Subject: Small six-axis robot arm for our machine-tending cells

We sell loading cells from a catalogue to small machine shops and training colleges. We want our own floor-mounted six-axis industrial arm for them, 300 a year. It will load lathes and mills with parts from a tray.

The arm must carry 6 kg, gripper included, and reach 750.6 mm from the first axis to the wrist centre; our cell layouts are drawn for that. It should turn at least 300° about its base. The three large axes should reach 200°/s and the wrist axes 250°/s. It has to return to a taught point within 0.1 mm. Guards stand close on both sides, so from the shoulder outwards nothing may lie more than 150 mm to either side of the arm's centre plane. Two people lift it into place, so please stay below 45 kg.

These interfaces are fixed:
- Table: four M10 bolts on a 165 mm square.
- Gripper: ISO 9409-1-31.5-4-M5.
- Our cabinet: 220 V, at most 2,200 W in steady work, through two cables with MIL-DTL-5015 plugs, shell sizes 28 (power) and 22 (signals).
- Gripper air: 6 bar through a 4 mm tube, brought out near the wrist.

The cells are full of coolant mist and fine chips, and the arm is wiped down daily. Nothing may hang outside it that could snag. If the power fails, it must hold its load where it is.

Our customers have no robot technician. A machinist with ordinary hand tools must be able to do the yearly upkeep and set the axes back to zero.

We are aiming at a works cost of about €6,000 for the arm without its cabinet. How you make it and where you buy are up to you.

## Design

**What the 6 kg does at full stretch**

The flange lies 110 mm beyond the wrist centre. With the arm level, the load is 0.82 m from the shoulder axis (J2) and 0.48 m from the elbow axis (J3). I estimate the links, drives included, at 9.0 kg for the upper arm, 3.7 for the elbow, 3.5 for the forearm and 2.5 for the wrist.

- J2: 6 × 9.81 × 0.82 = 48 N m, plus about 63 for the links: 111 N m.
- J3: 6 × 9.81 × 0.48 = 28 N m, plus about 17: 45 N m.
- J4 and J5, wrist bent: 6 × 9.81 × 0.11 = 6.5 N m, plus about 1.
- J1 lifts nothing but swings about 8.4 kg m².

**Keeping the arm narrow, with its cables inside**

| Choice | Taken | Rejected, and why |
|---|---|---|
| Reducers | Strain wave | Planetary: 3 arc minutes of play is 0.65 mm at 750 mm; we need 0.1 |
| J2 and J3 motors | Across the link, with a belt | In line, outside the J2 reducer: 56 + 131 = 187 mm from the centre plane, limit 150. Inside, the motor blocks the cables' way |
| Joints J2, J3, J5 | Fork: reducer on one side, hollow journal on the other | One-sided: the flat reducers have a shaft through the middle, so the cables would go outside and snag |
| J4 | Hollow reducer with a cable tube | Solid reducer: cables would wrap round the forearm over ±180° |
| Large pieces | Sand castings | Milled from solid: the upper arm alone needs a 34 kg block (478 × 142 × 188 mm). Dies cost too much at 300 a year |

The axes are 345 mm apart from J2 to J3 and 362.4 mm along the forearm, which is offset by 48 mm. J2 stands 40 mm ahead of J1. Together they give 750.6 mm.

**Six drives against their loads**

| Joint | Motor | Reducer | Holding, N m | Rated / peak, N m | Speed |
|---|---|---|---|---|---|
| J1 | 750 W | size 32, 80:1 | 0 | 83 / 213 | 300°/s |
| J2 | 750 W, belt | size 40, 80:1 | 111 | 137 / 233 | 240°/s |
| J3 | 400 W, belt | size 25, 100:1 | 45 | 47 / 110 | 290°/s |
| J4 | 150 W, belt 20:26 | size 17 hollow, 80:1 | 7.5 | 18 / 51 | 300°/s |
| J5 | 100 W, belt | size 17, 80:1 | 7.5 | 15 / 29 | 360°/s |
| J6 | 100 W | size 17, 50:1 | 3, load 50 mm off axis | 11 / 23 | 550°/s |

J2 needs size 40. The size 32 unit at J1 is rated at 83 N m with the same motor, so far short of 111 that only (83 / 111)³ = 0.42 of its life would be left. J1's peak torque brings the stretched arm to full speed in about 0.2 s (213 / 8.4 = 25 rad/s²).

Every motor has a spring-applied brake. J2's holds 3.2 × 81 = 259 N m at the joint, over twice the load.

Each reducer has a crossed-roller bearing. In the forks a ball bearing carries the other cheek: 40 mm bore at J2 and J3, 25 mm at J5. At J1 the eight M8 screws on a 60 mm circle take J2's peak as 4 × 233 / (8 × 0.060) = 1.9 kN on the worst one, under a tenth of the 21 kN proof load of an M8 in class 8.8.

**Stopping 340° of turn with one pin**

J1 turns ±170°. A pin under the shoulder's rear meets a lug at the front of the base just past either end. A runaway at full speed brings 0.5 × 8.4 × 5.24² = 115 J, and more from the geared-up rotor and a motor that still drives; that sum must be done before release. The S235 pin tapers from 17 to 12 mm so that its neck bends along its length, at a third of what the base's lug bears, and spares the castings. It is then driven out from above and replaced. J2, J3 and J5 stop on polyurethane pads.

**What each piece is made of**

| Pieces | Material | Process | What this asks of the shape |
|---|---|---|---|
| Base, shoulder, upper arm, elbow, forearm, wrist body | A356 | Sand cast with cores, milled | Parting on the middle plane, 1° draft, 2 mm stock, walls about 4 mm |
| Covers | A356 | Sand cast, faced, drilled | 3.2 mm walls |
| Wrist barrel, front ring, J1 adapter, cable tube | 6061-T6 | Turned | Round, screw holes along the axis |
| Pulleys | 6061-T6 | Turned, teeth milled | Open tooth grooves |
| Reducer hubs, hollow journals | 7075-T6 | Turned | Seats on one axis |
| Input shafts, tool flange | 42CrMo4 | Turned, milled | Keyseats or flats on the shafts |
| Motor plates | 6061-T6 | Laser cut, tapped | Slots for belt tension, 2 mm each way |
| Base's plates and door | 5052-H32 | Laser cut | Flat |
| Cable clamps and bracket | DC01 | Laser cut, bent | 1.5 mm sheet |
| Gaskets | Silicone | Die cut | Flat seams |
| Stop pin | S235 | Turned | Even taper |
| Encoder board | FR4 | Etched, parts soldered on | Flat |

Grey iron would make the castings 2.7 times as heavy, against a 45 kg limit. Motors, reducers, belts, bearings, seals and connectors are bought. Four motor types serve six joints, and one forearm cover fits both sides.

**The harness's way through five joints**

The J1 motor stands upright in a tower inside the base. The harness rolls as a loop in the 36 mm ring between tower and barrel, so the reducer needs no hole for it. It then passes the 32 mm bores of the J2 and J3 journals, the 17.5 mm tube through J4 and the 20 mm bore at J5. It is held on both sides of every joint that it crosses. The lines to J4, J5, J6 and the gripper have couplings at a bracket in the upper arm. The air tube ends at a union in the forearm's side.

**Building and looking after it**

The J1 drive goes into the base first, then the shoulder. The upper arm is set between the shoulder's cheeks with its reducer, and hub and journal close the fork from either side. Motor and belt follow. Elbow, forearm and wrist body go on in turn, then harness, J6 drive and covers.

The encoders' back-up cell sits on a small door at the rear, behind four screws. It is changed with the cabinet on, so the zero positions stay, and with a stop button pressed in, which cuts the drives but not the encoders' 5 V. If they are lost, a pin through matching holes sets J1, J2, J3 and J5 (the last three under covers); marks set J4 and J6.

**Check against the brief**

| Target | Verdict |
|---|---|
| 6 kg with gripper | Met: with the load's centre 80 mm ahead of the flange, as a gripper puts it, J3 needs about 50 N m at full stretch. To hold that, the 400 W motor gives 50 / 101 = 0.5 N m of its rated 1.27, and moves stay within J3's 110 N m peak. The reducer's 47 N m is a rating for life in running, and standing still wears nothing; running at 50 all the time would leave (47 / 50)³ = 0.83 of that life. J2 then needs 116 of its 137 N m, and J5 12 of its 15 |
| Reach 750.6 mm | Met: 40 + 345 + √(362.4² + 48²) = 750.6 mm |
| Turn 300° | Met: 340° |
| 200 and 250°/s | Met: slowest are J2 at 240 and J4 at 300 |
| Within 0.1 mm | To be tested at a constant load. Open where the load changes, as the shoulder's floor gives (see below) |
| 150 mm either side | Met: 132 mm at the upper arm's covers |
| Below 45 kg | To be weighed: 33 kg is usual at this size, my own sum, base and shoulder included, is 38 kg |
| Table, gripper, cable and air interfaces | Met: four 11 mm holes on a 165 mm square, four M5 on a 31.5 mm circle, sockets of sizes 28 and 22, 4 mm air unions |
| 2,200 W | To be tested: all joints at rated torque and full speed give 1,540 W, which leaves 660 W for losses |
| Mist and chips | To be tested: gaskets at the covers, lip seals at J1 and on the reducers, sealed support bearings at J2, J3 and J5. J5's sits at the open gap between wrist and forearm, where one without seals would be the weak spot |
| Nothing outside to snag | Met for the lines from the rear plugs to the air union; the gripper's own tube runs outside from there. A groove in the front ring marks J6's zero, as a pin there would stand 7 mm out and could snag |
| Holds on power loss | Met by the brakes. At J2 to J5 they act through the belts, so a torn belt would let the joint drop. The manual, without which no arm ships, has the four belts checked every year and renewed at the first damage, and the arm propped before anyone reaches under it |
| Yearly upkeep, zeroing | Met with hex keys and pins |
| €6,000 | Not costed. Sand moulds, stock motors and the shared cover serve it |

Trade-offs that I accept, unless marked open:

- Changing the J4 belt means unplugging the lines at the bracket and drawing them back into the elbow.
- Seals and grease may take over half of J4's motor torque.
- The shoulder's floor may tilt by an estimated 1.3 mrad at J2's peak, about 1 mm at full reach. Open: 6 kg alone make 48 / 233 of that, 0.2 mm, so a point taught empty may be missed by over 0.1 mm when loaded. The floor must be stiffened, or the control must correct for the load.
- With the forearm rolled, its cover would touch the upper arm only 1.2° past J3's lower pads. Open: that leaves the 4 mm pads about 1.6 mm to stop a runaway. Whether this is enough must be worked out before release; if not, the stop must come earlier.
- Reducer sizes and ratings must be confirmed with the supplier before patterns are cut.

design.py (build123d, millimetres) builds the pieces and their assembly, and ends with product, the parts list, where each made piece names the folder of its shop programs. Its other words: bodies: what moves as one, the first standing still; joins: how the copies of a body hold; joints: a tree, each at 0 in the pose drawn; couples: gears, screws, belts and cables; cables: drawn only; order: each copy with the way it comes from, and how far; show: about six seconds of the product at work; stands: false if it is held, hung or bolted down; mounted: what a wall, door or bench holds; yearly: how many are made in a year; spec: the ratings, loads, sizes and flows of such a product; drives: what moves each axis; tools: tool points with their payload; tolerances: datums, sizes and fits that matter, by piece. Part 1 of 4:

FILE: design.py
import math
from functools import cache, partial
from typing import NamedTuple

from build123d import *


# Six-axis arm for 6 kg. Each link is drawn with X along it, Y up and Z across. The belts of J2, J3 and J5 run on
# the +Z side, the harness on the -Z side, and the links' castings part at Z = 0.

# ---- Axes
REACH = 750.6
J2_OUT, J2_UP = 40, 390
UPPER_ARM = 345
ELBOW_UP = 48
FOREARM = math.sqrt((REACH - J2_OUT - UPPER_ARM) ** 2 - ELBOW_UP**2)
FLANGE_OUT = 110
J2_AT, J3_AT, J4_AT, J5_AT = (J2_OUT, J2_UP), (UPPER_ARM, 0), (ELBOW_UP, 0), (FOREARM, 0)
# Angles count from the upper arm upright and the forearm level; + turns left or lifts.
POSE = {"J1": 18, "J2": 34.5, "J3": -2.5, "J4": 0, "J5": -4, "J6": 0}
TRAVEL = {"J1": (-170, 170), "J2": (-130, 95), "J3": (-62, 188), "J4": (-180, 180), "J5": (-120, 120), "J6": (-360, 360)}

# ---- Foundry and fasteners
# The castings are aged to T6 before machining, and their patterns have R3 in the inside corners; both are left out
DRAFT, STOCK, WALL, COVER_WALL = 1, 2, 4, 3.2
GASKET, GASKET_SET = 1, 0.8  # free, and squeezed by the torque of the screws
LEAD = 0.5  # lead-in chamfer of seats and spigots
EDGE_BREAK = 0.3  # cut edges that a hand meets are broken by the chamfer mill or by tumbling; this is not drawn
SEAL_LEAD = 20  # degrees, of the cone that opens a seal's lip
PLAY, GRIP, END_PLAY = 0.02, 0.012, 0.2  # off a spigot in a locating fit; on a journal in its bearing; along an input shaft
PITCH = {3: 0.5, 4: 0.7, 5: 0.8, 6: 1, 8: 1.25, 10: 1.5}
CLEAR = {3: 3.4, 4: 4.5, 5: 5.5, 6: 6.6, 8: 9, 10: 11}
HEAD = {3: 5.5, 4: 7, 5: 8.5, 6: 10, 8: 13, 10: 16}
HEX_KEY = {3: 2.5, 4: 3, 5: 4, 6: 5, 8: 6, 10: 8}
DOWELS = {3: 8, 4: 16, 5: 16}  # ISO 2338, diameter and length
SCREW_BOSS, SCALLOP, SCALLOP_SEAT = 5.5, 10, 10  # at the covers' M4 screws: boss radius, notch width, head above the seam


# ---- Sketches and features
def tangents(circles):
    """The straight runs of a band laid anticlockwise round circles (x, y, r); r < 0 makes a hollow curve."""
    runs = []
    for (x0, y0, r0), (x1, y1, r1) in zip(circles, circles[1:] + circles[:1]):
        normal = math.atan2(y1 - y0, x1 - x0) - math.acos((r0 - r1) / math.hypot(x1 - x0, y1 - y0))
        out = Vector(math.cos(normal), math.sin(normal))
        runs.append((Vector(x0, y0) + out * r0, Vector(x1, y1) + out * r1))
    return runs


def contour(circles, inset=0.0, z=0.0):
    """The face inside that band, drawn in by inset, at height z."""
    if len(circles) == 1:
        return Face(Wire.make_circle(circles[0][2] - inset, Plane((*circles[0][:2], z))))
    runs = tangents([(x, y, r - inset) for x, y, r in circles])
    edges = []
    for (start, end), (following, _) in zip(runs, runs[1:] + runs[:1]):
        edges += [Edge.make_line(start, end), Edge.make_tangent_arc(end, end - start, following)]
    return Face(Wire(edges)).translate((0, 0, z))


def rounded(corners):
    """The circles that round the corners (x, y, r) of an anticlockwise polygon."""
    circles = []
    for before, (x, y, r), after in zip(corners[-1:] + corners[:-1], corners, corners[1:] + corners[:1]):
        a, b = ((Vector(*p[:2]) - Vector(x, y)).normalized() for p in (before, after))
        centre = Vector(x, y) + (a + b).normalized() * (r / math.sin(math.acos(a.dot(b)) / 2))
        circles.append((centre.X, centre.Y, math.copysign(r, b.cross(a).Z)))
    return circles


def oblong(x0, y0, x1, y1, r):
    return [(x0 + r, y0 + r, r), (x1 - r, y0 + r, r), (x1 - r, y1 - r, r), (x0 + r, y1 - r, r)]


def disc(d, at=(0, 0)):
    return [(*at, d / 2)]


def figure(points, plane=Plane.XY):
    return plane * Face(Wire.make_polygon(points))


def ring_of(count, diameter, start=0.0, at=(0, 0)):
    return [(at[0] + diameter / 2 * math.cos(a), at[1] + diameter / 2 * math.sin(a)) for a in (math.radians(start + 360 * k / count) for k in range(count))]


def shifted(points, by):
    return [(x + by[0], y + by[1], *rest) for x, y, *rest in points]


def flipped(points):
    """The same points as seen from the other side."""
    return [(x, -y, *rest) for x, y, *rest in reversed(points)]


def pairs(*points):
    return [(x, s * y) for x, y in points for s in ((1, -1) if y else (1,))]


def slope(height, angle=DRAFT):
    return height * math.tan(math.radians(angle))


# Working faces; each looks out of the metal.
def near(z): return Plane((0, 0, z), (1, 0, 0), (0, 0, 1))  # X, Y
def far(z): return Plane((0, 0, -z), (1, 0, 0), (0, 0, -1))  # X, -Y
def front(x): return Plane((x, 0, 0), (0, 1, 0), (1, 0, 0))  # Y, Z
def rear(x): return Plane((x, 0, 0), (0, 1, 0), (-1, 0, 0))  # Y, -Z
def top(y): return Plane((0, y, 0), (1, 0, 0), (0, 1, 0))  # X, -Z
def under(y): return Plane((0, y, 0), (1, 0, 0), (0, -1, 0))  # X, Z


def rod(d, z0, z1, at=(0, 0), plane=Plane.XY):
    return Solid.make_cylinder(d / 2, z1 - z0, Plane(plane.from_local_coords((*at, z0)), plane.x_dir, plane.z_dir))


def block(x0, y0, z0, x1, y1, z1):
    return Solid.make_box(x1 - x0, y1 - y0, z1 - z0, Plane((x0, y0, z0)))


def prism(circles, z0, z1, inset=0.0, plane=Plane.XY):
    return Solid.extrude(plane * contour(circles, inset, z0), plane.z_dir * (z1 - z0))


def spun(profile):
    """A profile (r, z) turned about Z."""
    return Solid.revolve(figure(profile, Plane.XZ), 360, Axis.Z)


def drafted(face, height, edge=0.0, angle=DRAFT):
    """A sketch drawn up along Z with draft, its upper edge rounded."""
    with BuildPart() as body:
        extrude(face, amount=height, dir=(0, 0, 1))
        draft([f for f in body.faces() if abs(f.normal_at().Z) < 0.5], Plane.XY.offset(face.center().Z), angle)
        if edge:
            fillet(body.faces().sort_by(Axis.Z)[-1].edges(), edge)
    return body.part


def two_sided(face, half, edge=0.0):
    """The same to both sides of the parting."""
    with BuildPart() as body:
        add(drafted(face, half, edge))
        mirror(about=Plane.XY)
    return body.part


def both(*solids):
    """Solids and their mirror images across the parting."""
    return [*solids, *(s.mirror(Plane.XY) for s in solids)]


class Holes(NamedTuple):
    face: Plane
    at: list
    d: float  # diameter, or size of thread
    depth: float


class Land(NamedTuple):
    """A milled floor: all that stands on the outline, up to high, is cut away."""
    face: Plane
    outline: list
    high: float


def drilled(*sets):
    add([rod(h.d, -h.depth, 0.5, p, h.face) for h in sets for p in h.at], mode=Mode.SUBTRACT)


def tapped(*sets):
    """Threads, with the tap drill three pitches deeper."""
    for h in sets:
        core, end = (h.d - PITCH[h.d]) / 2, h.depth + 3 * PITCH[h.d]
        hole = spun([(0, 0.5), (h.d / 2, 0.5), (h.d / 2, -h.depth), (core, -h.depth), (core, -end), (0, -end - slope(core, 20))])
        add([h.face.location * Pos(*p) * hole for p in h.at], mode=Mode.SUBTRACT)


def bored(*sets):
    """Seats, each with its lead-in."""
    for h in sets:
        r = h.d / 2
        seat = spun([(0, 0.5), (r + LEAD, 0.5), (r + LEAD, 0), (r, -LEAD), (r, -h.depth), (0, -h.depth)])
        add([h.face.location * Pos(*p) * seat for p in h.at], mode=Mode.SUBTRACT)


def milled(*lands):
    for land in lands:
        add(prism(land.outline, 0, land.high, plane=land.face), mode=Mode.SUBTRACT)


def notches(screws, outline):
    """For each of a cover's screws, the slot that opens its seat toward the nearest edge."""
    rim = contour(outline).outer_wire()
    ways = [(rim.distance_to_with_closest_points(Vector(*p) + (Vector(*p) - rim.center(CenterOf.BOUNDING_BOX)).normalized())[1] - Vector(*p)).normalized() for p in screws]
    return [[(*p, SCALLOP / 2), (p[0] + 8 * w.X, p[1] + 8 * w.Y, SCALLOP / 2)] for p, w in zip(screws, ways)]


class Motor(NamedTuple):
    """AC servo motor; its face lies at Z = 0 and its shaft points to +Z."""
    frame: float
    pilot: float
    circle: float
    thread: int
    flange: float
    shaft: float
    shaft_long: float
    key: float  # 0: a flat
    end_thread: int
    lengths: tuple  # stator, brake, encoder
    rotor: tuple  # diameter and length at the air gap


MOTOR_750 = Motor(80, 70, 90, 6, 10, 19, 35, 6, 6, (76, 30, 25), (44, 44))
MOTOR_400 = Motor(60, 50, 70, 5, 6, 14, 30, 5, 5, (68, 28, 24), (32, 42))
MOTOR_100 = Motor(40, 30, 46, 4, 6, 8, 25, 0, 4, (46, 24, 22), (20, 28))
MOTOR_150 = MOTOR_100._replace(lengths=(58, 24, 22), rotor=(20, 40))
MOTOR_PILOT_HIGH, FLAT_DEPTH = 2.5, 0.5


class Gear(NamedTuple):
    """Strain wave unit; its output face lies at Z = 0 and its body toward -Z."""
    size: int
    d: float
    long: float
    setback: float  # of the housing behind the output face
    bolts: list
    thread: int
    output: float
    output_thick: float
    output_bolts: list
    output_thread: int
    seat: tuple  # diameter and depth of the output's centre bore
    through: float
    register: float
    dowel: Holes  # in the output, between two of its bolts


def output_dowel(d, circle, angle, depth):
    return Holes(near(0), ring_of(1, circle, angle), d, depth)


# J1, J2, J3 and J5 have flat units of the CSD-2UH outline; J2, which bears the arm's weight, has size 40.
# J4 has a hollow unit of the SHG-17 outline, whose wave generator is bought bored for the hollow input shaft.
GEAR_J1 = Gear(32, 112, 43, 7.5, ring_of(8, 102, 22.5), 5, 76, 17, ring_of(8, 60, 22.5), 8, (35, 10), 26, 45, output_dowel(5, 60, 0, 8))
GEAR_J2 = Gear(40, 126, 52, 6.5, ring_of(18, 117.5, 10), 5, 90, 21, ring_of(10, 72, 18), 10, (36, 10), 26, 45, output_dowel(5, 50, 0, 8))
GEAR_J3 = Gear(25, 85, 37, 8, ring_of(8, 76, 22.5), 4, 58, 17, ring_of(8, 46, 22.5), 6, (35, 10), 26, 40, output_dowel(4, 46, 0, 8))
J4_BOLTS = [(x, y) for x, y in ring_of(16, 54) if not -15 < x < 5]  # twelve of sixteen: a key can't reach those beside the J3 reducer's floor
GEAR_J4 = Gear(17, 80, 32, 5, ring_of(12, 74, 15), 3, 61, 13, J4_BOLTS, 3, (42, 5), 32, 40, output_dowel(4, 54, 101, 6))
GEAR_J5 = Gear(17, 62, 26, 6, [p for p in ring_of(12, 55) if abs(p[1]) > 20], 3, 40, 11.5, ring_of(6, 31), 4, (23, 7), 16, 30, output_dowel(3, 31, 30, 4))
GEAR_J6 = Gear(17, 72, 26, 8, ring_of(12, 65, 15), 3, 54, 14, ring_of(6, 47, 15), 3, (24, 4), 20, 30, output_dowel(3, 47, 45, 4))
REGISTER_HIGH, LID, CORD, PLUG_THICK = 2, 3, 1.5, 2.5
HUB_CAP, HUB_LEAD = 2.5, 3.5  # of the wave generators of J1 and J6
# J5's support bearing needs seals of its own; J4's two 6805 lie behind a shaft seal and run open, with less drag.
BEARINGS = {"6704": (20, 27, 4), "6800": (10, 19, 5), "6805": (25, 37, 7), "6805-2RS": (25, 37, 7), "6808": (40, 52, 7), "6903": (17, 30, 7)}
# Each reducer's grease is shut in by a seal on its fast shaft: bore, outside, width.
SEALS = {"J1": (30, 45, 7), "6903": (17, 30, 5), "6805": (25, 37, 5), "J4": (24, 32, 4), "6800": (10, 19, 4), "J6": (14, 30, 5)}


def journal_d(bearing):
    return BEARINGS[bearing][0] + min(GRIP, 0.0008 * BEARINGS[bearing][0])


def housing_seat(bearing):
    """The middle of N7, which stays tight in warm aluminium."""
    _, outer, wide = BEARINGS[bearing]
    return outer - (0.025 if outer > 50 else 0.02), wide


class Pulley(NamedTuple):
    """HTD 5M; the flange's outer face lies at Z = 0."""
    teeth: int
    flange: float
    wide: float
    belt: float
    bore: float
    key: float
    set_screw: tuple
    steady: str = ""  # a bearing in its nose


BELT_PITCH, PITCH_LINE, BELT_TOOTH, BELT_BACK = 5, 0.57, 3, 1.6
GROOVE, GROOVE_DEEP, GROOVE_FLARE = 3.2, 2.2, 6
PULLEY_28_19 = Pulley(28, 1.5, 14, 12, 19, 6, (4, 6))
PULLEY_28_14 = Pulley(28, 1.5, 14, 12, 14, 5, (4, 6))
PULLEY_26_25 = Pulley(26, 1, 10, 9, 25, 0, (3, 5), "6704")
PULLEY_20_8 = Pulley(20, 1, 10, 9, 8, 0, (3, 6))
NOSE_D, NOSE_LONG = 31, 5
# Pitch length, the reducer's pulley and the motor's
BELTS = {"J2": (410, PULLEY_28_14, PULLEY_28_19), "J3": (535, PULLEY_28_14, PULLEY_28_14), "J4": (240, PULLEY_26_25, PULLEY_20_8), "J5": (375, PULLEY_20_8, PULLEY_20_8)}


def span(joint):
    long, wheel, driver = BELTS[joint]
    free, step = (long - (wheel.teeth + driver.teeth) * BELT_PITCH / 2) / 4, (wheel.teeth - driver.teeth) * BELT_PITCH / math.pi
    return free + math.sqrt(free**2 - step**2 / 8)


def pulley_r(pulley):
    return pulley.teeth * BELT_PITCH / (2 * math.pi) - PITCH_LINE


# ---- Drives
# J2 to J5 share one scheme. The reducer's housing sits in the link that turns. A hub ties its flexspline to the
# link that stands, and carries the input shaft. A belt leads to the motor. In the three forks a hollow stub
# bears the other cheek.
class Hub(NamedTuple):
    """Z = 0 lies on the reducer's output face."""
    gear: Gear
    boss: tuple  # diameter, length
    flange: tuple  # diameter, thickness
    long: float
    bearing: str
    bolts: list
    thread: int
    sunk: float  # the output screws' heads
    dowel: list  # into the cheek, between two of its bolts
    step: tuple = ()  # diameter and length of a spigot behind the flange


HUB_J2 = Hub(GEAR_J2, (92, 12), (115, 6), 25, "6903", ring_of(8, 104), 6, 9, ring_of(1, 104, 22.5))
HUB_J3 = Hub(GEAR_J3, (86, 3), (101, 6), 25, "6903", ring_of(8, 94), 4, 0, ring_of(1, 94, 22.5))
HUB_J4 = Hub(GEAR_J4, (61, 0), (61, 4), 67, "6805", [], 0, 0, [], (45.5, 7))  # the pulley passes the spigot's seat
HUB_J5 = Hub(GEAR_J5, (41, 8), (56, 2.5), 12, "6800", ring_of(6, 48.5, 30), 3, 4.5, ring_of(1, 48.5))
LIP, LIP_HIGH = 1, 1.5  # the shoulder that a seal is pressed against


class Shaft(NamedTuple):
    hub: Hub
    end: float  # diameter of both seats
    collar: float
    wave: tuple  # the wave generator's seat, from and to
    pulley: tuple  # the pulley's
    thread: int


SHAFT_LONG = Shaft(HUB_J2, 14, 20, (-44, -27), (28, 45), 5)
SHAFT_LARGE = Shaft(HUB_J3, 14, 20, (-29, -12), (28, 45), 5)
SHAFT_SMALL = Shaft(HUB_J5, 8, 12, (-20, -13), (13, 24), 4)
SHAFT_HOLLOW = Shaft(HUB_J4, 25, 28, (-28.6, -5), (69, 80), 0)
HOLLOW_BORE, HOLLOW_END, HOLLOW_LEAD = 21.5, -33.5, 1.5
KEY, KEY_LONG, KEY_SUNK = 5, 14, 3
TUBE_OUT, TUBE_BORE, TUBE_ENDS, TUBE_COLLAR = 20, 17.5, (-48, 87), (28, 2)


class Stub(NamedTuple):
    """Z = 0 lies on the cheek's land; the journal points to -Z."""
    bearing: str
    bore: float
    neck: float  # its shoulder keeps the bearing in the link
    long: float
    flange: tuple
    bolts: list
    thread: int


STUB_LARGE = Stub("6808", 32, 43, 19, (62, 4), ring_of(6, 52), 4)
STUB_SMALL = Stub("6805-2RS", 20, 28, 15, (44, 2.5), ring_of(4, 36, 45), 3)
STUB_FLOAT, STUB_ROOM = 0.5, 1  # between shoulder and bearing; round the neck, so that the bearing centres the stub


class Plate(NamedTuple):
    """Motor plate; it slides in its slots to tension the belt."""
    motor: Motor
    thick: float
    outline: list
    slots: list
    along: tuple


SLOT_TRAVEL = 2
PLATE_750 = Plate(MOTOR_750, 10, rounded([(-41, -41, 8), (58, -41, 14), (58, 34, 12), (29, 62, 10), (-41, 62, 10)]), [(50, -24), (50, 20), (18, 52), (-30, 52)], (0, 1))
# The two screws toward J3 stand between the belt's runs, where a key reaches them with the belt taut.
PLATE_400 = Plate(MOTOR_400, 8, [(-37.5, -16, 8.5), (-25, -25, 7), (25, -25, 7), (42, -11, 9), (42, 11, 9), (25, 25, 7), (-25, 25, 7), (-37.5, 16, 8.5), (-56, 0, -15.5)], pairs((-37.5, 16), (42, 11)), (1, 0))
PLATE_100 = Plate(MOTOR_100, 6, oblong(-36, -21.5, 36, 21.5, 6), pairs((-28, 12), (28, 12)), (1, 0))

# ---- Base
FOOT, FOOT_HIGH, FOOT_CORNER, FOOT_RELIEF, FOOT_RELIEF_HIGH = 206, 16, 16, 136, 4
FOOT_BOLTS, FOOT_WASHER = ring_of(4, 165 * math.sqrt(2), 45), (10.5, 20, 2)
PAD_LONG, PAD_HIGH = 84, 25
BARREL_R, BARREL_TOP, BASE_WALL, BASE_FLOOR = 100, 200, 4, 11
FOOT_EDGE, FRONT_RELIEF = 5, Land(under(2), oblong(94, -36, 120, 36, 9), 4)
SOLE_POCKETS = [Land(under(FOOT_RELIEF_HIGH), shifted(oblong(-12, -24, 12, 24, 9), p), 4) for p in pairs((80, 36), (-80, 36))]
BOX_BACK, BOX_HALF, BOX_TOP, BOX_BLEND = -180, 66, 187, 30
BOX_FIELD = Land(top(BOX_TOP - 2.5), oblong(BOX_BACK + 14, -50, -112, 50, 9), 4)  # sunk in the box's top
FIELD_WALL = 3.5  # left under the field, so that the casting is not much thinner there than beside it
LUG_OUT, LUG_LOW, LUG_HALF = 115, 177, 9
LUG_BACK = 89  # a flat inside the barrel spreads the stop's blow
J1_FACE = 204
ADAPTER_D, ADAPTER_THICK, ADAPTER_RIM, ADAPTER_SPIGOT, ADAPTER_PLAY = 132, 14, 10, (108, 3), 0.12
TOWER_TOP, TOWER_R, TOWER_WALL = J1_FACE - GEAR_J1.long - ADAPTER_THICK, 56, 4
TOWER_FLARE, RING_FLOOR = 32, (17, 12)  # the floor's height at the tower and at the barrel
LINER, LINER_THICK = (19, 169), 0.5
TOWER_WINDOW = oblong(23, -24, 44, 24, 8)
BOX_WINDOW = oblong(RING_FLOOR[0] + 2, -48, 150, 48, 12)
BOX_MOUTH = oblong(20, -52, 172, 52, 8)
BOTTOM_D, BOTTOM_THICK, BOTTOM_SEAT = 134, 1.5, 7
FOOT_SOLE = Land(under(0), oblong(-120, -120, 120, 120, 10), 10)
FOOT_HOLES = Holes(under(0), FOOT_BOLTS, CLEAR[10], FOOT_HIGH + 2)
FOOT_SEATS = [Land(top(FOOT_HIGH - 3), disc(22, p), 5) for p in FOOT_BOLTS]
FOOT_DOWELS = Holes(under(0), [(86, 0), (-86, 0)], 8, 7)
PAD_HOLES = [Holes(side(FOOT / 2 - 1), [(x, up * y) for y, x in pairs((18, 34), (11, 23))], 4, 5) for side, up in ((near, 1), (far, -1))]
BOTTOM_LAND = Land(under(BOTTOM_SEAT), disc(BOTTOM_D + 2), 12)
BOTTOM_SCREWS = Holes(under(BOTTOM_SEAT), ring_of(6, 122, 30), 4, 9)
BARREL_LAND = Land(top(BARREL_TOP), disc(240), 10)
TOWER_LAND = Land(top(TOWER_TOP), disc(ADAPTER_D + 6), 10)
TOWER_SEAT = Holes(top(TOWER_TOP), [(0, 0)], ADAPTER_SPIGOT[0], 20)
TOWER_SCREWS = Holes(top(TOWER_TOP), ring_of(12, 121.5), 5, 11.5)
TOWER_DOWEL = Holes(top(TOWER_TOP), ring_of(1, 121.5, 15), 5, 8)
BOX_LAND = Land(rear(BOX_BACK), oblong(-10, -80, 200, 80, 10), 10)
PANEL_SCREWS = Holes(rear(BOX_BACK), pairs((16, 57), (96, 58), (176, 57)), 4, 8)
EARTH_LAND = Land(rear(-164), disc(14, (30, 0)), 4)
EARTH_SCREW = Holes(EARTH_LAND.face, [EARTH_LAND.outline[0][:2]], 5, 10)
# To find an axis' zero, a pin is pushed through a reamed hole in one link into its mate in the next.
J1_ZERO = [(108.5, 0)]
LUG_ZERO = Holes(top(BARREL_TOP), J1_ZERO, 4, 10)

# ---- Harness clamps. The harness is held on both sides of every joint that it crosses.
CLAMP_THICK, CLAMP_WIDE, CLAMP_IN, CLAMP_HIGH, CLAMP_FOOT, CLAMP_BEND = 1.5, 12, 28, 27, 12, 1.5
CLAMP_HOLES = [(0, s * 23) for s in (1, -1)]
CUSHION_SQUEEZE = 1
CLAMP_SEATS = {
    "base": Plane((-66, 72, 0), (0, 0, 1), (-1, 0, 0)),
    "shoulder": Plane((-10, 330, -69), (J2_OUT + 10, J2_UP - 330, 0), (0, 0, -1)),
    "bay": Plane((200, 0, -64), (1, 0, 0), (0, 0, -1)),
    "couplings": Plane((260, 0, -64), (1, 0, 0), (0, 0, -1)),
    "arm": Plane((292, 0, -64), (1, 0, 0), (0, 0, -1)),
}
CLAMP_SCREWS = {name: Holes(seat, CLAMP_HOLES, 4, 7.6) for name, seat in CLAMP_SEATS.items()}


class Clip(NamedTuple):
    """Rubber-lined P-clip; the harness runs along its seat's X."""
    seat: Plane
    bore: float
    thread: int

    @property
    def screw(self):
        return Holes(self.seat, [(0, self.bore / 2 + 6)], self.thread, 7.6)


CLIP_BAND, CLIP_WIDE = 1.5, 8
POST_FLATS, POST_STUD, TIE_WIDE, TIE_THICK = 7, 6, 4.6, 1  # M4 hexagon standoffs that the harness is tied to
# The lines to J4, J5, J6 and the tool part at a bracket in the upper arm, each in a coupling of its own
# The electric ones are Micro-Fit 3.0 housings. In a power coupling four empty poles, 7 of creepage, part the motor's from the brake's.
COUPLINGS, COUPLING_LONG, COUPLING_BARB = {"Power": (16, 8), "Encoder": (10, 8)}, (17, 8), 0.6  # width and height; socket and plug
BRACKET_FACE, BRACKET_HALF, BRACKET_HIGH, BRACKET_TOE, BRACKET_CORNER = -14, 33, 38, 7, 3
COUPLING_AT = {("J4", -1): (-23, 12), ("J6", -1): (-10, 12), ("J5", 1): (7, 12), ("J5", -1): (24, 12), ("J4", 1): (-20, 27), ("air", 0): (0, 25), ("J6", 1): (20, 27)}
COUPLING_KINDS = {1: "Power", -1: "Encoder", 0: "Air"}

# ---- Shoulder
RIM_R, RIM_LOW, RIM_LIP, RIM_HIGH, RIM_EDGE = 115, 202, 210, 217, 4
SKIRT_R, SKIRT_HIGH = 66, 256
TAB_OUT, TAB_HALF, TAB_HIGH = 123, 10, 222
CHEEK_IN, CHEEK_SEAM, CHEEK_FLOOR = 58, 84, 62
CHEEK = [(*J2_AT, 72), (150, 250, 227.5), (-68, 220, 8), (58, 220, 8), (226, 250, -160)]
SADDLE_TOP = 312  # its nose lies lower, to let the arm reach its forward limit
SADDLE = [(-60, SADDLE_TOP, 10), (-71, 262, 100), (-73, 204, 6), (60, 204, 6), (60, 272, 8), (76, 278, 6), (76, 290, 6), (40, SADDLE_TOP, 12)]
RIB, RIB_HALF = [(48, 286, 6), (48, 204, 6), (98, 204, 6), (98, 228, 6), (79, 254, 70), (73, 286, 6)], 16
RIB_NOSE = (68, 100, 4)  # where it narrows, from and to; its half width there
RIB_HOLLOW = oblong(46, SKIRT_HIGH, 69, 280, 5)
SHOULDER_FACE, SHOULDER_CROWN, SHOULDER_EDGE, SHOULDER_RIDGE = 107, 420, 4.5, 77
SHOULDER_DROP = (138, -116, 57, 111)  # length, direction, radius, height
SHOULDER_CAP = (49, 27, 20, 117, 82)  # radii of dome, ring and button; height; turn
SHOULDER_SCREWS = [(77, 443), (100, 368), (69, 311), (58, 220), (-68, 220), (-54, 336), (-10, 433)]
J2_FACE, J2_MOTOR_UP, J2_DECK = 56, 262.5, 65
J2_MOTOR_ROOM = oblong(-43, -45, 43, 45, 6)
J2_MOTOR_AT = (J2_OUT - math.sqrt(span("J2") ** 2 - (J2_UP - J2_MOTOR_UP) ** 2), J2_MOTOR_UP)
J2_LAND = J2_FACE + HUB_J2.boss[1]
HATCH_D, J1_SEAT_UP, STOP_AT = 74, 212, (-111, 0)
# The floor carries the arm's tilting moment to J1: its height at the middle and at the rim, and a web before and behind the motor.
FLOOR_MIDDLE, FLOOR_RIM, WEB_HALF, WEB_ENDS = 216, 208, 2.5, (-50, 41)
FLOOR_R = (45, 85)  # where it thins
# J1's stop pin hangs from a bracket, through a notch in the rim. Its long tapered neck bends at 5 to 7 kN, a third of what
# the base's lug bears, and takes up a runaway at full speed before it meets the notch's end
STOP_SHANK, STOP_NECK, STOP_NOSE, STOP_JACKET = (20, 36), (17, 50), (12, 11), 16  # diameters and lengths
STOP_UP, STOP_ROOF, STOP_SWAY, STOP_KNOCK_OUT = 250, 4, 30, 8
STOP_BOSS = (42, 30)  # diameters at the mouth, which bears twice what bends the pin, and at the top
STOP_TOP = STOP_UP + STOP_SHANK[1] + STOP_ROOF
STOP_BRACKET, STOP_BRACKET_HALF = [(STOP_AT[0], STOP_UP + 1, 2), (-96, STOP_UP + 1, 5), (-96, 225, 2), (-66, 246, 2), (-62, STOP_TOP - 9, 2), (-96, STOP_TOP - 1, 2), (STOP_AT[0], STOP_TOP - 1, 2)], 13
STOP_NOTCH = Land(under(RIM_LOW + 30), oblong(-140, -STOP_SWAY, -BARREL_R - 0.5, STOP_SWAY, 9), 34)
RIM_SOLE = Land(under(RIM_LOW), disc(260), 10)
J1_PILOT = Holes(under(RIM_LOW), [(0, 0)], GEAR_J1.output, J1_FACE - RIM_LOW)
J1_CENTRE = Holes(under(J1_FACE), [(0, 0)], 46, 12)
J1_HOLES = Holes(under(J1_FACE), GEAR_J1.output_bolts, CLEAR[8], 12)
J1_DOWEL = GEAR_J1.dowel._replace(face=under(J1_FACE), depth=10)
TAB_ZERO = Holes(under(RIM_LOW), J1_ZERO, LUG_ZERO.d, 24)
J1_BACK = Land(top(J1_SEAT_UP), disc(75), 4)
RING_WAY, HOLE_OUT, HOLE_TURN, POST_TURN = 81, 76, 124, 18  # the harness' radius between tower and barrel; where it rises
HARNESS_HOLE = Holes(under(RIM_LOW), ring_of(1, 2 * HOLE_OUT, -HOLE_TURN), 35, 20)  # passes any one plug beside all the other lines
SHOULDER_POST = Holes(under(RIM_LOW), ring_of(1, 2 * RING_WAY, -HOLE_TURN - POST_TURN), 4, 8.5)
STOP_SEAT = Holes(under(STOP_UP), [STOP_AT], *STOP_SHANK)
STOP_RELIEF = STOP_SEAT._replace(d=STOP_SEAT.d - 0.2, depth=STOP_SEAT.depth + 0.6)  # the drill goes deeper than the reamer
STOP_VENT = STOP_SEAT._replace(d=STOP_KNOCK_OUT, depth=STOP_TOP - STOP_UP + 1)  # for the drift that drives a bent pin out
CHEEK_LANDS = [Land(near(CHEEK_SEAM), oblong(-100, RIM_LIP + 1, 130, 480, 10), 5), Land(far(CHEEK_SEAM), flipped(oblong(-100, RIM_LIP + 1, 130, 480, 10)), 5)]
CHEEK_SCREWS = [Holes(near(CHEEK_SEAM), SHOULDER_SCREWS, 4, 8), Holes(far(CHEEK_SEAM), flipped(SHOULDER_SCREWS), 4, 8)]
J2_HUB_LAND = Land(near(J2_LAND), disc(HUB_J2.flange[0] + 2, J2_AT), CHEEK_SEAM - J2_LAND + 1)
J2_HUB_SEAT = Holes(near(J2_LAND), [J2_AT], HUB_J2.boss[0], 12)
J2_HUB_SCREWS = Holes(near(J2_LAND), shifted(HUB_J2.bolts, J2_AT), HUB_J2.thread, 12)
J2_HUB_DOWEL = Holes(near(J2_LAND), shifted(HUB_J2.dowel, J2_AT), GEAR_J2.dowel.d, 12)
J2_MOTOR_LAND = Land(near(J2_DECK), shifted(rounded([(-44, -44, 8), (61, -44, 14), (61, 36, 12), (31, 66, 10), (-44, 66, 10)]), J2_MOTOR_AT), 20)
J2_PLATE_SCREWS = Holes(near(J2_DECK), shifted(PLATE_750.slots, J2_MOTOR_AT), 4, 10)
J2_STUB_LAND = Land(far(J2_LAND), flipped(disc(STUB_LARGE.flange[0] + 6, J2_AT)), 5)
J2_STUB_HOLE = Holes(far(J2_LAND), flipped([J2_AT]), STUB_LARGE.neck + STUB_ROOM, 12)
J2_STUB_SCREWS = Holes(far(J2_LAND), flipped(shifted(STUB_LARGE.bolts, J2_AT)), 4, 12)
ZERO_OUT, ZERO_HOLE, ZERO_BOSS = 45, 5, 12  # J2 and J3, under the far covers
CHEEK_ZERO = Holes(far(J2_LAND), flipped([(J2_OUT, J2_UP - ZERO_OUT)]), ZERO_HOLE, J2_LAND - CHEEK_IN + 1)
# J2 stops on two polyurethane bars, each square to the neck of the upper arm
BUFFER_PAD, BUFFER_STRIP, BUFFER_WIDE = (72, 8), (96, 3), 16  # length and thickness
NECK_FLAT = (81, 50.3, 11.5)  # its middle, and its slant
J2_STOPS = ((-131.3, NECK_FLAT), (96.5, (102, 50.7, -3)))


def buffer_seat(angle, x, y, slant):
    """Its X runs across the fork."""
    side = math.copysign(1, angle)
    touch = Pos(*J2_AT) * Rot(0, 0, 90 + angle) * Pos(x, side * y) * Rot(0, 0, -side * slant)
    seat = (touch * Pos(0, side * (BUFFER_PAD[1] + BUFFER_STRIP[1]))).position
    return Plane(seat, (0, 0, 1), touch.position - seat)


BUFFER_SEATS = [buffer_seat(angle, *place) for angle, place in J2_STOPS]
BUFFER_HOLES = [(s * (BUFFER_STRIP[0] / 2 - 6), 0) for s in (1, -1)]
BUFFER_SCREWS = [Holes(seat, BUFFER_HOLES, 4, 8.5) for seat in BUFFER_SEATS]

# ---- Upper arm
ROOT_R, ROOT_HALF, ROOT_EDGE, ROOT_POCKET = 71, 56, 4, 66
BAY_AT, BAY_R, FORK_R = UPPER_ARM - span("J3"), 56.5, 62
NECK = [(0, 0, ROOT_R), (94, -200.5, -150), (BAY_AT, 0, BAY_R - 0.4), (94, 200.5, -150)]
ARM_SIDE = [(BAY_AT, 0, BAY_R), (235, -457, -400), (*J3_AT, FORK_R), (235, 457, -400)]
FORK_IN, ARM_WALL, ARM_SEAM = 53, 4.5, 94
ARM_FLOOR = FORK_IN + ARM_WALL
SCOOP_AT, SCOOP_DEEP, SCOOP_R = 259, 10, 190
BAY_FLAT = (-65, 50.5, 30)  # between the cheeks: direction and distance from the bay's middle, half length
ARM_EDGE, ARM_FACE, ARM_CROWN, ARM_BEVEL = 110, 124, 220, 50
ARM_DROP = (124, 180, 42, 127)
ARM_CAP = (35, 16.5, 12.5, 132, 25)
ARM_SCREWS = pairs((BAY_AT - 49, 0), (146, 49), (242, 49.5), (340, 54.5))
J3_FACE, J3_DECK, J3_STUB_AT = 68, 82, 63
J3_LAND = J3_FACE + HUB_J3.boss[1]
J2_FLOOR = J2_FACE - GEAR_J2.long
FLOOR_THICK, FLOOR_RING = 4.5, (106, 9.5)  # under the J2 reducer; the bore and depth of the ring that its screws go into
J2_GEAR_LAND = Land(near(J2_FLOOR), disc(GEAR_J2.d + 4), 5)
J2_REGISTER = Holes(near(J2_FLOOR), [(0, 0)], GEAR_J2.register, 11)
J2_GEAR_SCREWS = Holes(near(J2_FLOOR), GEAR_J2.bolts, GEAR_J2.thread, FLOOR_RING[1])
ROOT_ZERO = Holes(far(ROOT_HALF), [(-ZERO_OUT, 0)], ZERO_HOLE, 6)
J2_BEARING_SEAT = Holes(far(ROOT_HALF), [(0, 0)], *housing_seat(STUB_LARGE.bearing))
J2_BEARING_WAY = Holes(far(ROOT_HALF), [(0, 0)], 48, 13)
ARM_LANDS = [Land(side(ARM_SEAM), oblong(80, -75, 420, 75, 10), 5) for side in (near, far)]
ARM_COVER_SCREWS = [Holes(side(ARM_SEAM), ARM_SCREWS, 4, 8) for side in (near, far)]
J3_HUB_LAND = Land(near(J3_LAND), disc(HUB_J3.flange[0] + 1, J3_AT), 24)
J3_HUB_SEAT = Holes(near(J3_LAND), [J3_AT], HUB_J3.boss[0], 20)
J3_HUB_SCREWS = Holes(near(J3_LAND), shifted(HUB_J3.bolts, J3_AT), HUB_J3.thread, 9.5)
J3_HUB_DOWEL = Holes(near(J3_LAND), shifted(HUB_J3.dowel, J3_AT), GEAR_J3.dowel.d, 12)
J3_MOTOR_LAND = Land(near(J3_DECK), shifted([(-39.7, -16, 9.3), (-26.5, -25.5, 9), (27, -25.5, 9), (43.5, -12, 10.5), (43.5, 12, 10.5), (27, 25.5, 9), (-26.5, 25.5, 9), (-39.7, 16, 9.3), (-56, 0, -13)], (BAY_AT, 0)), 13)
J3_PLATE_SCREWS = Holes(near(J3_DECK), shifted(PLATE_400.slots, (BAY_AT, 0)), 4, 10)
J3_STUB_LAND = Land(far(J3_STUB_AT), disc(STUB_LARGE.flange[0] + 6, J3_AT), 5)
J3_STUB_HOLE = Holes(far(J3_STUB_AT), [J3_AT], STUB_LARGE.neck + STUB_ROOM, 12)
J3_STUB_SCREWS = Holes(far(J3_STUB_AT), shifted(STUB_LARGE.bolts, J3_AT), 4, 12)
FORK_ZERO = Holes(far(J3_STUB_AT), [(UPPER_ARM + ZERO_OUT, 0)], ZERO_HOLE, J3_STUB_AT - FORK_IN + 1)

# ---- Elbow
ELBOW_HALF, ELBOW_TOP, ELBOW_LOW, ELBOW_BACK, ELBOW_HUB = 51, 91, -62, -64, 62
NOSE_LOW, NOSE_FRONT, NOSE_HALF, NOSE_RAMP = 5, 111, 55, (80, 93)
CHIN_FRONT, CHIN_LOW, CHIN_HALF = 77, ELBOW_LOW + 0.5, 41
ELBOW_SIDE = rounded([(-100, ELBOW_LOW, 8), (ELBOW_HUB, ELBOW_LOW, 52), (ELBOW_HUB, NOSE_LOW, 8), (150, NOSE_LOW, 8), (150, ELBOW_TOP, 8), (-100, ELBOW_TOP, 8)])
CHIN = rounded([(0, CHIN_LOW, 8), (CHIN_FRONT - 16, CHIN_LOW, 7), (CHIN_FRONT, -28, 70), (CHIN_FRONT, 30, 8), (0, 30, 8)])
BOSS_AT, BOSS_R, BOSS_HIGH = (71, 35), 8, 63
STOP_PAD = (10, 3, 63)  # J5: diameter, thickness, distance from the axis
# J3 stops where the elbow's two bosses meet polyurethane pads on lugs in both of the upper arm's cheeks
J3_STOPS, J3_PAD, J3_PAD_LEAN = (-63.3, 191), (12, 10, 4), 20


def pad_seat(angle):
    """On the +Z cheek; its Y runs across the arm."""
    side = math.copysign(1, angle)
    out = Vector(*BOSS_AT).rotate(Axis.Z, angle - 90)
    normal = out.normalized().rotate(Axis.Z, side * (J3_PAD_LEAN - 90))
    return Plane(Vector(*J3_AT, FORK_IN + J3_PAD[1] / 2) + out - normal * (BOSS_R + J3_PAD[2]), normal.rotate(Axis.Z, -90 * side), normal)


PAD_SEATS = [pad_seat(angle) for angle in J3_STOPS]
ZERO_TAB, ZERO_NOTCH = (14, 8, 3), (3, 1.5)  # J4: length, half width and height of a tab on each side of the seam; its notch
ELBOW_COVER_HIGH, ELBOW_COVER_R = 40, 40
ELBOW_MOUTH = oblong(ELBOW_LOW + 1, 0.5 - ELBOW_HALF, ELBOW_TOP - 1, ELBOW_HALF - 0.5, 7)
ELBOW_SCREWS = pairs((-54, 43.5), (26, 44), (83, 43.5))
J4_FACE, J4_DECK, DECK_THICK = 112, 21, 8
BELT_WINDOW = oblong(J4_DECK + DECK_THICK + 2, -26, 54, 26, 10)  # in the underside, below the J4 motor's pulley
J4_MOTOR_AT = (ELBOW_UP - span("J4"), 0)
J4_DECK_WINDOW = oblong(-21, -19, 21, 19, 3)  # passes the pulley, and clears the tips of the motor's screws
J3_FLOOR = J3_FACE - GEAR_J3.long
J3_GEAR_LAND = Land(near(J3_FLOOR), disc(GEAR_J3.d + 2), 25)
J3_REGISTER = Holes(near(J3_FLOOR), [(0, 0)], GEAR_J3.register, 9)
J3_GEAR_SCREWS = Holes(near(J3_FLOOR), GEAR_J3.bolts, GEAR_J3.thread, 9)
BOSS_HOLES = [Holes(near(BOSS_HIGH), [BOSS_AT], 5, 8), Holes(far(BOSS_HIGH), flipped([BOSS_AT]), 5, 8)]
ELBOW_ZERO = Holes(far(ELBOW_HALF), flipped([(0, ZERO_OUT)]), ZERO_HOLE, 6)
J3_BEARING_SEAT = Holes(far(ELBOW_HALF), [(0, 0)], *housing_seat(STUB_LARGE.bearing))
J3_BEARING_WAY = Holes(far(ELBOW_HALF), [(0, 0)], 48, 13)
NOSE_LAND = Land(front(NOSE_FRONT), oblong(-10, -70, 105, 70, 10), 6)
J4_HUB_LAND = Land(front(J4_FACE - HUB_J4.flange[1]), disc(HUB_J4.flange[0] + 1, J4_AT), 6)
J4_HUB_SEAT = Holes(J4_HUB_LAND.face, [J4_AT], HUB_J4.step[0], 12)
J4_HOLES = Holes(J4_HUB_LAND.face, shifted(flipped(GEAR_J4.output_bolts), J4_AT), CLEAR[GEAR_J4.output_thread], 12)
J4_DOWEL = Holes(J4_HUB_LAND.face, shifted(flipped(GEAR_J4.dowel.at), J4_AT), GEAR_J4.dowel.d, 9)
J4_BACK = Land(rear(101), disc(61, J4_AT), 4)
ELBOW_LAND = Land(rear(ELBOW_BACK), oblong(-75, -65, 105, 65, 10), 6)
ELBOW_COVER_SCREWS = Holes(rear(ELBOW_BACK), ELBOW_SCREWS, 4, 8)
J4_MOTOR_LAND = Land(rear(J4_DECK), shifted(oblong(-40, -23.5, 44, 23.5, 10.5), J4_MOTOR_AT), 3)
J4_PLATE_SCREWS = Holes(rear(J4_DECK), shifted(PLATE_100.slots, J4_MOTOR_AT), 4, 10)
ELBOW_POST = Holes(rear(-37), [(13, 37)], 4, 7.5)
NOSE_NOTCH = Land(front(NOSE_FRONT - ZERO_TAB[0] - 1), [(NOSE_LOW - ZERO_TAB[2] + y, 0, ZERO_NOTCH[0] / 2) for y in (0, -2)], ZERO_TAB[0] + 1)

# ---- Forearm
FORE_HALF, FORE_TIP_R = 57, 40.5
FORE_ROOT = 44
FORE_SIDE = [(J4_FACE + 6, 6 - FORE_ROOT, 6), (160, -10, 41), (180, 949, 1000), (*J5_AT, FORE_TIP_R), (180, -949, 1000), (160, 10, 41), (J4_FACE + 6, FORE_ROOT - 6, 6)]
WRIST_GAP, CROTCH, CROTCH_TILT = 51, 50.5, 122
FORE_FLANGE = 4
DOME, DOME_TOP, DOME_CROWN, DOME_LEAN, DOME_WALL = [(158, 0, 36), (*J5_AT, 32.5)], 79, 90, 28, 3.2
PANEL = [(191, 0, 13), (312, 0, 13)]
PORT = [(302, 0, 6.5), (313, 0, 6.5)]
# The tool's air union is screwed into the forearm and only looks out through the far port, so the cover lifts off over it.
OUTLET_HOLE, OUTLET_PITCH, OUTLET_D, OUTLET_ENDS = Holes(far(FORE_HALF), [PORT[0][:2]], 10, 6), 1, 8, (-15, 22)
BUTTON_R = 14
TIP_LUG = (-48, 42, 4)  # on the far cheek: direction and distance from J5, radius
FORE_SCREWS = pairs((128, 39), (213, 44), (283, 40), (360, 34.5), (FOREARM + 34.3, 0))
FORE_EYES = pairs((227, 41), (252, 41))
J5_FACE, J5_DECK = 49, 47
J5_MOTOR_AT = (FOREARM - span("J5"), 0)
J4_FLOOR = J4_FACE + GEAR_J4.long
FORE_BACK_LAND = Land(rear(J4_FACE), oblong(-60, -70, 60, 70, 10), 6)
J4_GEAR_LAND = Land(rear(J4_FLOOR), disc(GEAR_J4.d + 1), GEAR_J4.long + 1)
J4_REGISTER = Holes(rear(J4_FLOOR), [(0, 0)], GEAR_J4.register, REGISTER_HIGH + TUBE_COLLAR[1])
J4_TUBE_SEAT = Holes(rear(J4_FLOOR + J4_REGISTER.depth), [(0, 0)], TUBE_OUT, 13)
FORE_NOTCH = Land(rear(J4_FACE + ZERO_TAB[0] + 1), shifted(NOSE_NOTCH.outline, (-ELBOW_UP, 0)), NOSE_NOTCH.high)
J4_GEAR_SCREWS = Holes(rear(J4_FLOOR), GEAR_J4.bolts, GEAR_J4.thread, 9)
FORE_LANDS = [Land(side(FORE_HALF), oblong(100, -65, 415, 65, 10), 5) for side in (near, far)]
FORE_COVER_SCREWS = [Holes(side(FORE_HALF), FORE_SCREWS, 3, 7) for side in (near, far)]
J5_HUB_SEAT = Holes(near(FORE_HALF), [J5_AT], HUB_J5.boss[0], 8)
J5_HUB_SCREWS = Holes(near(FORE_HALF), shifted(HUB_J5.bolts, J5_AT), HUB_J5.thread, 7)
J5_HUB_DOWEL = Holes(near(FORE_HALF), shifted(HUB_J5.dowel, J5_AT), GEAR_J5.dowel.d, 7)
J5_MOTOR_LAND = Land(near(J5_DECK), shifted(oblong(-39, -24, 39, 24, 6), J5_MOTOR_AT), 11)
J5_PLATE_SCREWS = Holes(near(J5_DECK), shifted(PLATE_100.slots, J5_MOTOR_AT), 4, 10)
J5_STUB_HOLE = Holes(far(FORE_HALF), [J5_AT], STUB_SMALL.neck + STUB_ROOM, 8)
J5_STUB_SCREWS = Holes(far(FORE_HALF), shifted(STUB_SMALL.bolts, J5_AT), 3, 7)
J5_ZERO = ring_of(1, 64, 45)  # under the far gasket
TIP_ZERO = Holes(far(FORE_HALF), shifted(J5_ZERO, J5_AT), 3, FORE_HALF - WRIST_GAP + 1)
ROOT_CLIP, FORE_CLIP = (Clip(far(FORE_HALF).shift_origin((x, y, -FORE_HALF)), bore, 3) for x, y, bore in ((207, 0, 11), (281, 12, 8)))
FORE_WINDOWS = [oblong(J4_FLOOR + 18, -27, 199, 27, 14), oblong(215, -27, 270, 27, 14)]

# ---- Wrist
WRIST_HALF, WRIST_R, WRIST_TAIL, WRIST_BOSS_R = 44, 38.5, -6, 36.5
WRIST_FLANGE_R, WRIST_FLANGE = 46, (35, 46)
WRIST_SIDE = [(WRIST_TAIL, 0, WRIST_R), (WRIST_FLANGE[0] + 4, 6 - WRIST_R, 6), (WRIST_FLANGE[0] + 4, WRIST_R - 6, 6)]
BARREL_FRONT, BARREL_WALL, BARREL_LIP, BARREL_BORE, BARREL_SPIGOT = 71, 12, 63, 72, (78, 2.5)
RING_R, RING_FRONT, RING_GAP = 39, 94, 5.5
TOOL_R, TOOL_BACK = 28.5, BARREL_FRONT + GEAR_J6.long
# Tool face to ISO 9409-1-31.5-4-M5
TOOL_PILOT, TOOL_RECESS, TOOL_CIRCLE, TOOL_PIN = (40, 6), (20, 6), 31.5, (5, 7)
J5_FLOOR = J5_FACE - GEAR_J5.long
J5_GEAR_LAND = Land(near(J5_FLOOR), disc(GEAR_J5.d + 1), 28)
J5_REGISTER = Holes(near(J5_FLOOR), [(0, 0)], GEAR_J5.register, 5)
J5_GEAR_SCREWS = Holes(near(J5_FLOOR), GEAR_J5.bolts, GEAR_J5.thread, 10.5)
J5_BEARING_SEAT = Holes(far(J5_FACE), [(0, 0)], *housing_seat(STUB_SMALL.bearing))
J5_BEARING_WAY = Holes(far(J5_FACE), [(0, 0)], 34, 14)
WRIST_ZERO = Holes(far(J5_FACE), J5_ZERO, TIP_ZERO.d, 5)
WRIST_HOLLOW, WRIST_HOLLOW_FLOOR = 64, 5.5  # cored round the J5 bearing's boss, to keep the walls even
J6_MOTOR_LAND = Land(front(-13), oblong(-20.8, -29, 20.8, 20.6, 8.5), WRIST_FLANGE[1] + 13)
WRIST_LAND = Land(front(WRIST_FLANGE[1]), disc(110), 6)
WRIST_SEAT = Holes(front(WRIST_FLANGE[1]), [(0, 0)], BARREL_SPIGOT[0], BARREL_SPIGOT[1] + 0.5)
WRIST_SCREWS = Holes(front(WRIST_FLANGE[1]), ring_of(12, 84.5, 15), 3, 6.5)
WRIST_DOWEL = Holes(WRIST_SCREWS.face, ring_of(1, 84.5), 3, 4)

# ---- Connector plate, on the base's rear face (Y, -Z)
PANEL_THICK, DOOR_THICK = 5, 2
PANEL_OUTLINE = oblong(7, -64.5, 185, 64.5, 6)
POWER_AT, POWER_SOCKET = (66, -26), (44, 51, 39.7)  # shell, flange, hole spacing: MIL-DTL-5015 size 28
SIGNAL_AT, SIGNAL_SOCKET = (66, 28), (35, 41, 31.8)  # size 22
AIR_AT, AIR_HOLE, AIR_ENDS = (30, -38), 12, (-20, 11)
EARTH_AT, EARTH_HOLE = (30, 28), 5
SOCKET_BACK, STAR_THICK, LUG_THICK, LUG_BARREL = 12, 0.6, 0.8, (4.5, 7, 15)  # the earth lug's barrel: diameter, from, to
DOOR_AT, DOOR, DOOR_HOLE = (134, 0), oblong(-37, -52, 37, 52, 5), oblong(-29, -44, 29, 44, 4)
DOOR_SCREWS = pairs((-33, 47.5), (33, 47.5))

BOARD, BOARD_CORNER, BOARD_THICK, BOARD_HOLES, SPACER = (54, 84), 2, 1.6, pairs((-23, 38), (23, 38)), (4.2, 8)
BOARD_PLUGS = [(17, y) for y in range(-25, 26, 10)]  # to the six encoders
BOARD_INLET, BOARD_CELL = (-2, 0), (-17, 0)
CELL_PEGS, CELL_PEG = [(-6, -23.25), (6, 23.25)], 2.64  # of an AA holder


# ---- Castings. For each: the outer body with its machining stock, the room that the core leaves, and the finished piece.
def fork_gap(half, field, *kept):
    with BuildPart() as gap:
        add(prism(field, -half, half))
        add(list(kept), mode=Mode.SUBTRACT)
    return gap.part


def clamp_pad(name):
    return prism([(*p, 7) for p in CLAMP_HOLES], -7, 0, plane=CLAMP_SEATS[name])


def bosses(holes, d, deep, high=0.0):
    return [rod(d, -deep, high, p, holes.face) for p in holes.at]


@cache
def base_skin():
    half, relief, low = FOOT / 2, FOOT_RELIEF / 2, -STOCK - slope(FOOT / 2)
    back = BOX_BACK - STOCK - slope(BOX_HALF)
    blend = (-math.sqrt((BARREL_R + BOX_BLEND) ** 2 - (BOX_HALF + BOX_BLEND) ** 2), BOX_HALF + BOX_BLEND + 0.1)
    with BuildPart() as plan:
        add(prism(oblong(-half - 0.5, -half, half + 0.5, half, FOOT_CORNER), -10, FOOT_HIGH + 0.3, plane=top(0)))
        fillet(plan.faces().sort_by(Axis.Y)[-1].edges(), FOOT_EDGE)
    with BuildPart() as foot:
        add(two_sided(figure([(-half, low), (-relief - 8, low), (-relief + 2, FOOT_RELIEF_HIGH), (relief - 2, FOOT_RELIEF_HIGH), (relief + 8, low), (half, low), (half, FOOT_HIGH), (-half, FOOT_HIGH)]), half - 1))
        add(plan.part, mode=Mode.INTERSECT)
    with BuildPart() as box:
        add(prism([(back + 5, 6 - BOX_HALF, 6), (blend[0], -blend[1], -BOX_BLEND), (0, 0, BARREL_R - 0.5), (*blend, -BOX_BLEND), (back + 5, BOX_HALF - 6, 6)], 0, BOX_TOP + 5, plane=top(0)))
        add(two_sided(figure([(back, FOOT_RELIEF_HIGH + 1), (-40, FOOT_RELIEF_HIGH + 1), (-40, BOX_TOP), (back, BOX_TOP)]), BARREL_R), mode=Mode.INTERSECT)
    with BuildPart() as base:
        with BuildSketch():
            with BuildLine():
                flare = RadiusArc((BARREL_R + 1.5, FOOT_HIGH - 3), (BARREL_R, FOOT_HIGH + 4), 17)
                Polyline(flare @ 1, (BARREL_R, BARREL_TOP + STOCK), (0, BARREL_TOP + STOCK), (0, 9), (BARREL_R + 1.5, 9), flare @ 0)
            make_face()
        revolve(axis=Axis.Y)
        add([foot.part, box.part])
        add(two_sided(contour(oblong(-PAD_LONG / 2, 8, PAD_LONG / 2, PAD_HIGH, 4)), half - 1))
        add(two_sided(contour(oblong(BARREL_R - 4, LUG_LOW, LUG_OUT, BARREL_TOP + STOCK - 0.5, 1.5)), LUG_HALF))
    return base.part


@cache
def base_room():
    """The ring where the harness rolls, the tower round the J1 motor, and the box."""
    tower, collar, over = TOWER_R + TOWER_WALL, ADAPTER_D / 2, BARREL_TOP + STOCK + 1
    mouth, wall = ADAPTER_SPIGOT[0] / 2 - STOCK, BARREL_R - BASE_WALL
    with BuildPart() as room:
        revolve(figure([(0, -8), (mouth, -8), (mouth, 17), (TOWER_R, 22), (TOWER_R, TOWER_TOP - 22), (mouth, TOWER_TOP - 16), (mouth, TOWER_TOP + STOCK),
                        (collar, TOWER_TOP + STOCK), (collar, TOWER_TOP - 15), (tower, TOWER_TOP - 25), (tower, TOWER_FLARE), (collar + 2, RING_FLOOR[0]),
                        (wall - 4, RING_FLOOR[1]), (wall, LINER[0]), (wall, LINER[1]), (wall - 1.5, LINER[1] + 6), (wall - 1.5, over), (0, over)]), Axis.Y)
        with BuildPart() as box:
            add(prism(oblong(BASE_FLOOR - 1, BASE_WALL - BOX_HALF, BOX_TOP - BASE_WALL - 1, BOX_HALF - BASE_WALL, 4), -BOX_BACK - 6, 70, plane=rear(0)))
            add([rod(2 * BARREL_R, 0, BARREL_TOP, plane=top(0)), *bosses(PANEL_SCREWS, 2 * SCREW_BOSS + 2.6, 13)], mode=Mode.SUBTRACT)
        add(prism(BOX_MOUTH, -20, 8, plane=BOX_LAND.face))
        add(prism(BOX_WINDOW, 72, 110, plane=rear(0)))
        add(prism(TOWER_WINDOW, 40, 75, plane=rear(0)))
        add(Solid.extrude(figure([(LUG_BACK, LUG_LOW), (BARREL_R, LINER[1] - 5), (BARREL_R, over), (LUG_BACK, over)], near(-50)), (0, 0, 100)), mode=Mode.SUBTRACT)
        add(block(BOX_BACK + 11, BOX_FIELD.face.origin.Y - FIELD_WALL, -BOX_HALF, -109, BOX_TOP, BOX_HALF), mode=Mode.SUBTRACT)
        add([clamp_pad("base"), prism([(0, 0, 5), (*EARTH_SCREW.at[0], 6)], -16, STOCK - 0.5, plane=EARTH_LAND.face)], mode=Mode.SUBTRACT)
    return room.part


def make_base():
    with BuildPart() as base:
        add(base_skin())
        add(base_room(), mode=Mode.SUBTRACT)
        milled(FOOT_SOLE, BOTTOM_LAND, BARREL_LAND, TOWER_LAND, BOX_LAND, BOX_FIELD, EARTH_LAND, FRONT_RELIEF, *SOLE_POCKETS, *FOOT_SEATS)
        bored(TOWER_SEAT)
        drilled(FOOT_HOLES, FOOT_DOWELS, TOWER_DOWEL, LUG_ZERO)
        tapped(BOTTOM_SCREWS, TOWER_SCREWS, PANEL_SCREWS, EARTH_SCREW, *PAD_HOLES, CLAMP_SCREWS["base"])
    return base.part


def buffer_bed(seat, half, low, high, wider):
    """The ridge under a buffer bar, or the trough round it."""
    return prism(oblong(-BUFFER_WIDE / 2 - wider, low, BUFFER_WIDE / 2 + wider, high, 1), -half, half, plane=Plane(seat.origin, seat.y_dir, seat.x_dir))


@cache
def stop_bracket():
    with BuildPart() as bracket:
        add(top(STOP_UP).location * Pos(*STOP_AT) * spun([(0, 0), (STOP_BOSS[0] / 2, 0), (STOP_BOSS[1] / 2, STOP_TOP - STOP_UP), (0, STOP_TOP - STOP_UP)]))
        add(two_sided(contour(oblong(STOP_AT[0] - STOP_BOSS[0], STOP_UP + 0.1, -80, STOP_TOP - 0.1, 2)), STOP_BOSS[0]), mode=Mode.INTERSECT)
        add(two_sided(contour(rounded(STOP_BRACKET)), STOP_BRACKET_HALF))
    return bracket.part


@cache
def shoulder_body():
    """The shoulder with its fork still filled, and the gap that a core takes out of it."""
    low = RIM_LOW - STOCK
    with BuildPart() as skirt:
        with BuildSketch():
            with BuildLine():
                edge = RadiusArc((RIM_R - RIM_EDGE, RIM_LOW - 1), (RIM_R, RIM_LOW + RIM_EDGE), -RIM_EDGE - 1.2)
                Polyline(edge @ 1, (RIM_R, RIM_HIGH), (RIM_R - 3, RIM_HIGH + 3), (SKIRT_R, SKIRT_HIGH), (0, SKIRT_HIGH), (0, low - 3), (RIM_R - RIM_EDGE - 4, low - 3), edge @ 0)
            make_face()
        revolve(axis=Axis.Y)
        lip = figure([(RIM_LIP + 0.6, CHEEK_SEAM - 1), (RIM_LIP, RIM_R + 1), (300, RIM_R + 1), (300, CHEEK_SEAM - 1)], front(-RIM_R - 1))
        sole = figure([(low - slope(RIM_R + 1), 0), (low, RIM_R + 1), (low - 10, RIM_R + 1), (low - 10, 0)], front(-TAB_OUT - 1))
        add(both(*(Solid.extrude(f, (2 * TAB_OUT + 2, 0, 0)) for f in (lip, sole))), mode=Mode.SUBTRACT)
    with BuildPart() as rib:
        add(two_sided(contour(rounded(RIB)), RIB_HALF, 3))
        nose = [(0, RIB_HALF + 1), (RIB_NOSE[0], RIB_HALF + 1), RIB_NOSE[1:]]
        extrude(figure(nose + flipped(nose), top(0)), amount=SADDLE_TOP, dir=(0, 1, 0), mode=Mode.INTERSECT)
    with BuildPart() as filled:
        add(skirt.part)
        add(two_sided(contour(CHEEK), CHEEK_SEAM + STOCK))
        add(two_sided(contour(oblong(RIM_R - 10, low - 1, TAB_OUT, TAB_HIGH, 1.5)), TAB_HALF))
        add(stop_bracket())
        add(two_sided(contour(rounded(SADDLE)), CHEEK_IN - 0.5))
        add([rib.part, buffer_bed(BUFFER_SEATS[1], CHEEK_IN - 0.5, -16, 0, -0.5)])
    with BuildPart() as gap:
        kept = [two_sided(contour(rounded(SADDLE)), CHEEK_IN + 2), buffer_bed(BUFFER_SEATS[1], CHEEK_IN + 2, -16, 0, -0.5), skirt.part, rib.part, stop_bracket()]
        add(fork_gap(CHEEK_IN, oblong(-87, RIM_HIGH + 6, 135, 490, 5), *kept))
        add(buffer_bed(BUFFER_SEATS[0], BUFFER_STRIP[0] / 2 + 2, 0, 14, 1.5))
    return filled.part, gap.part
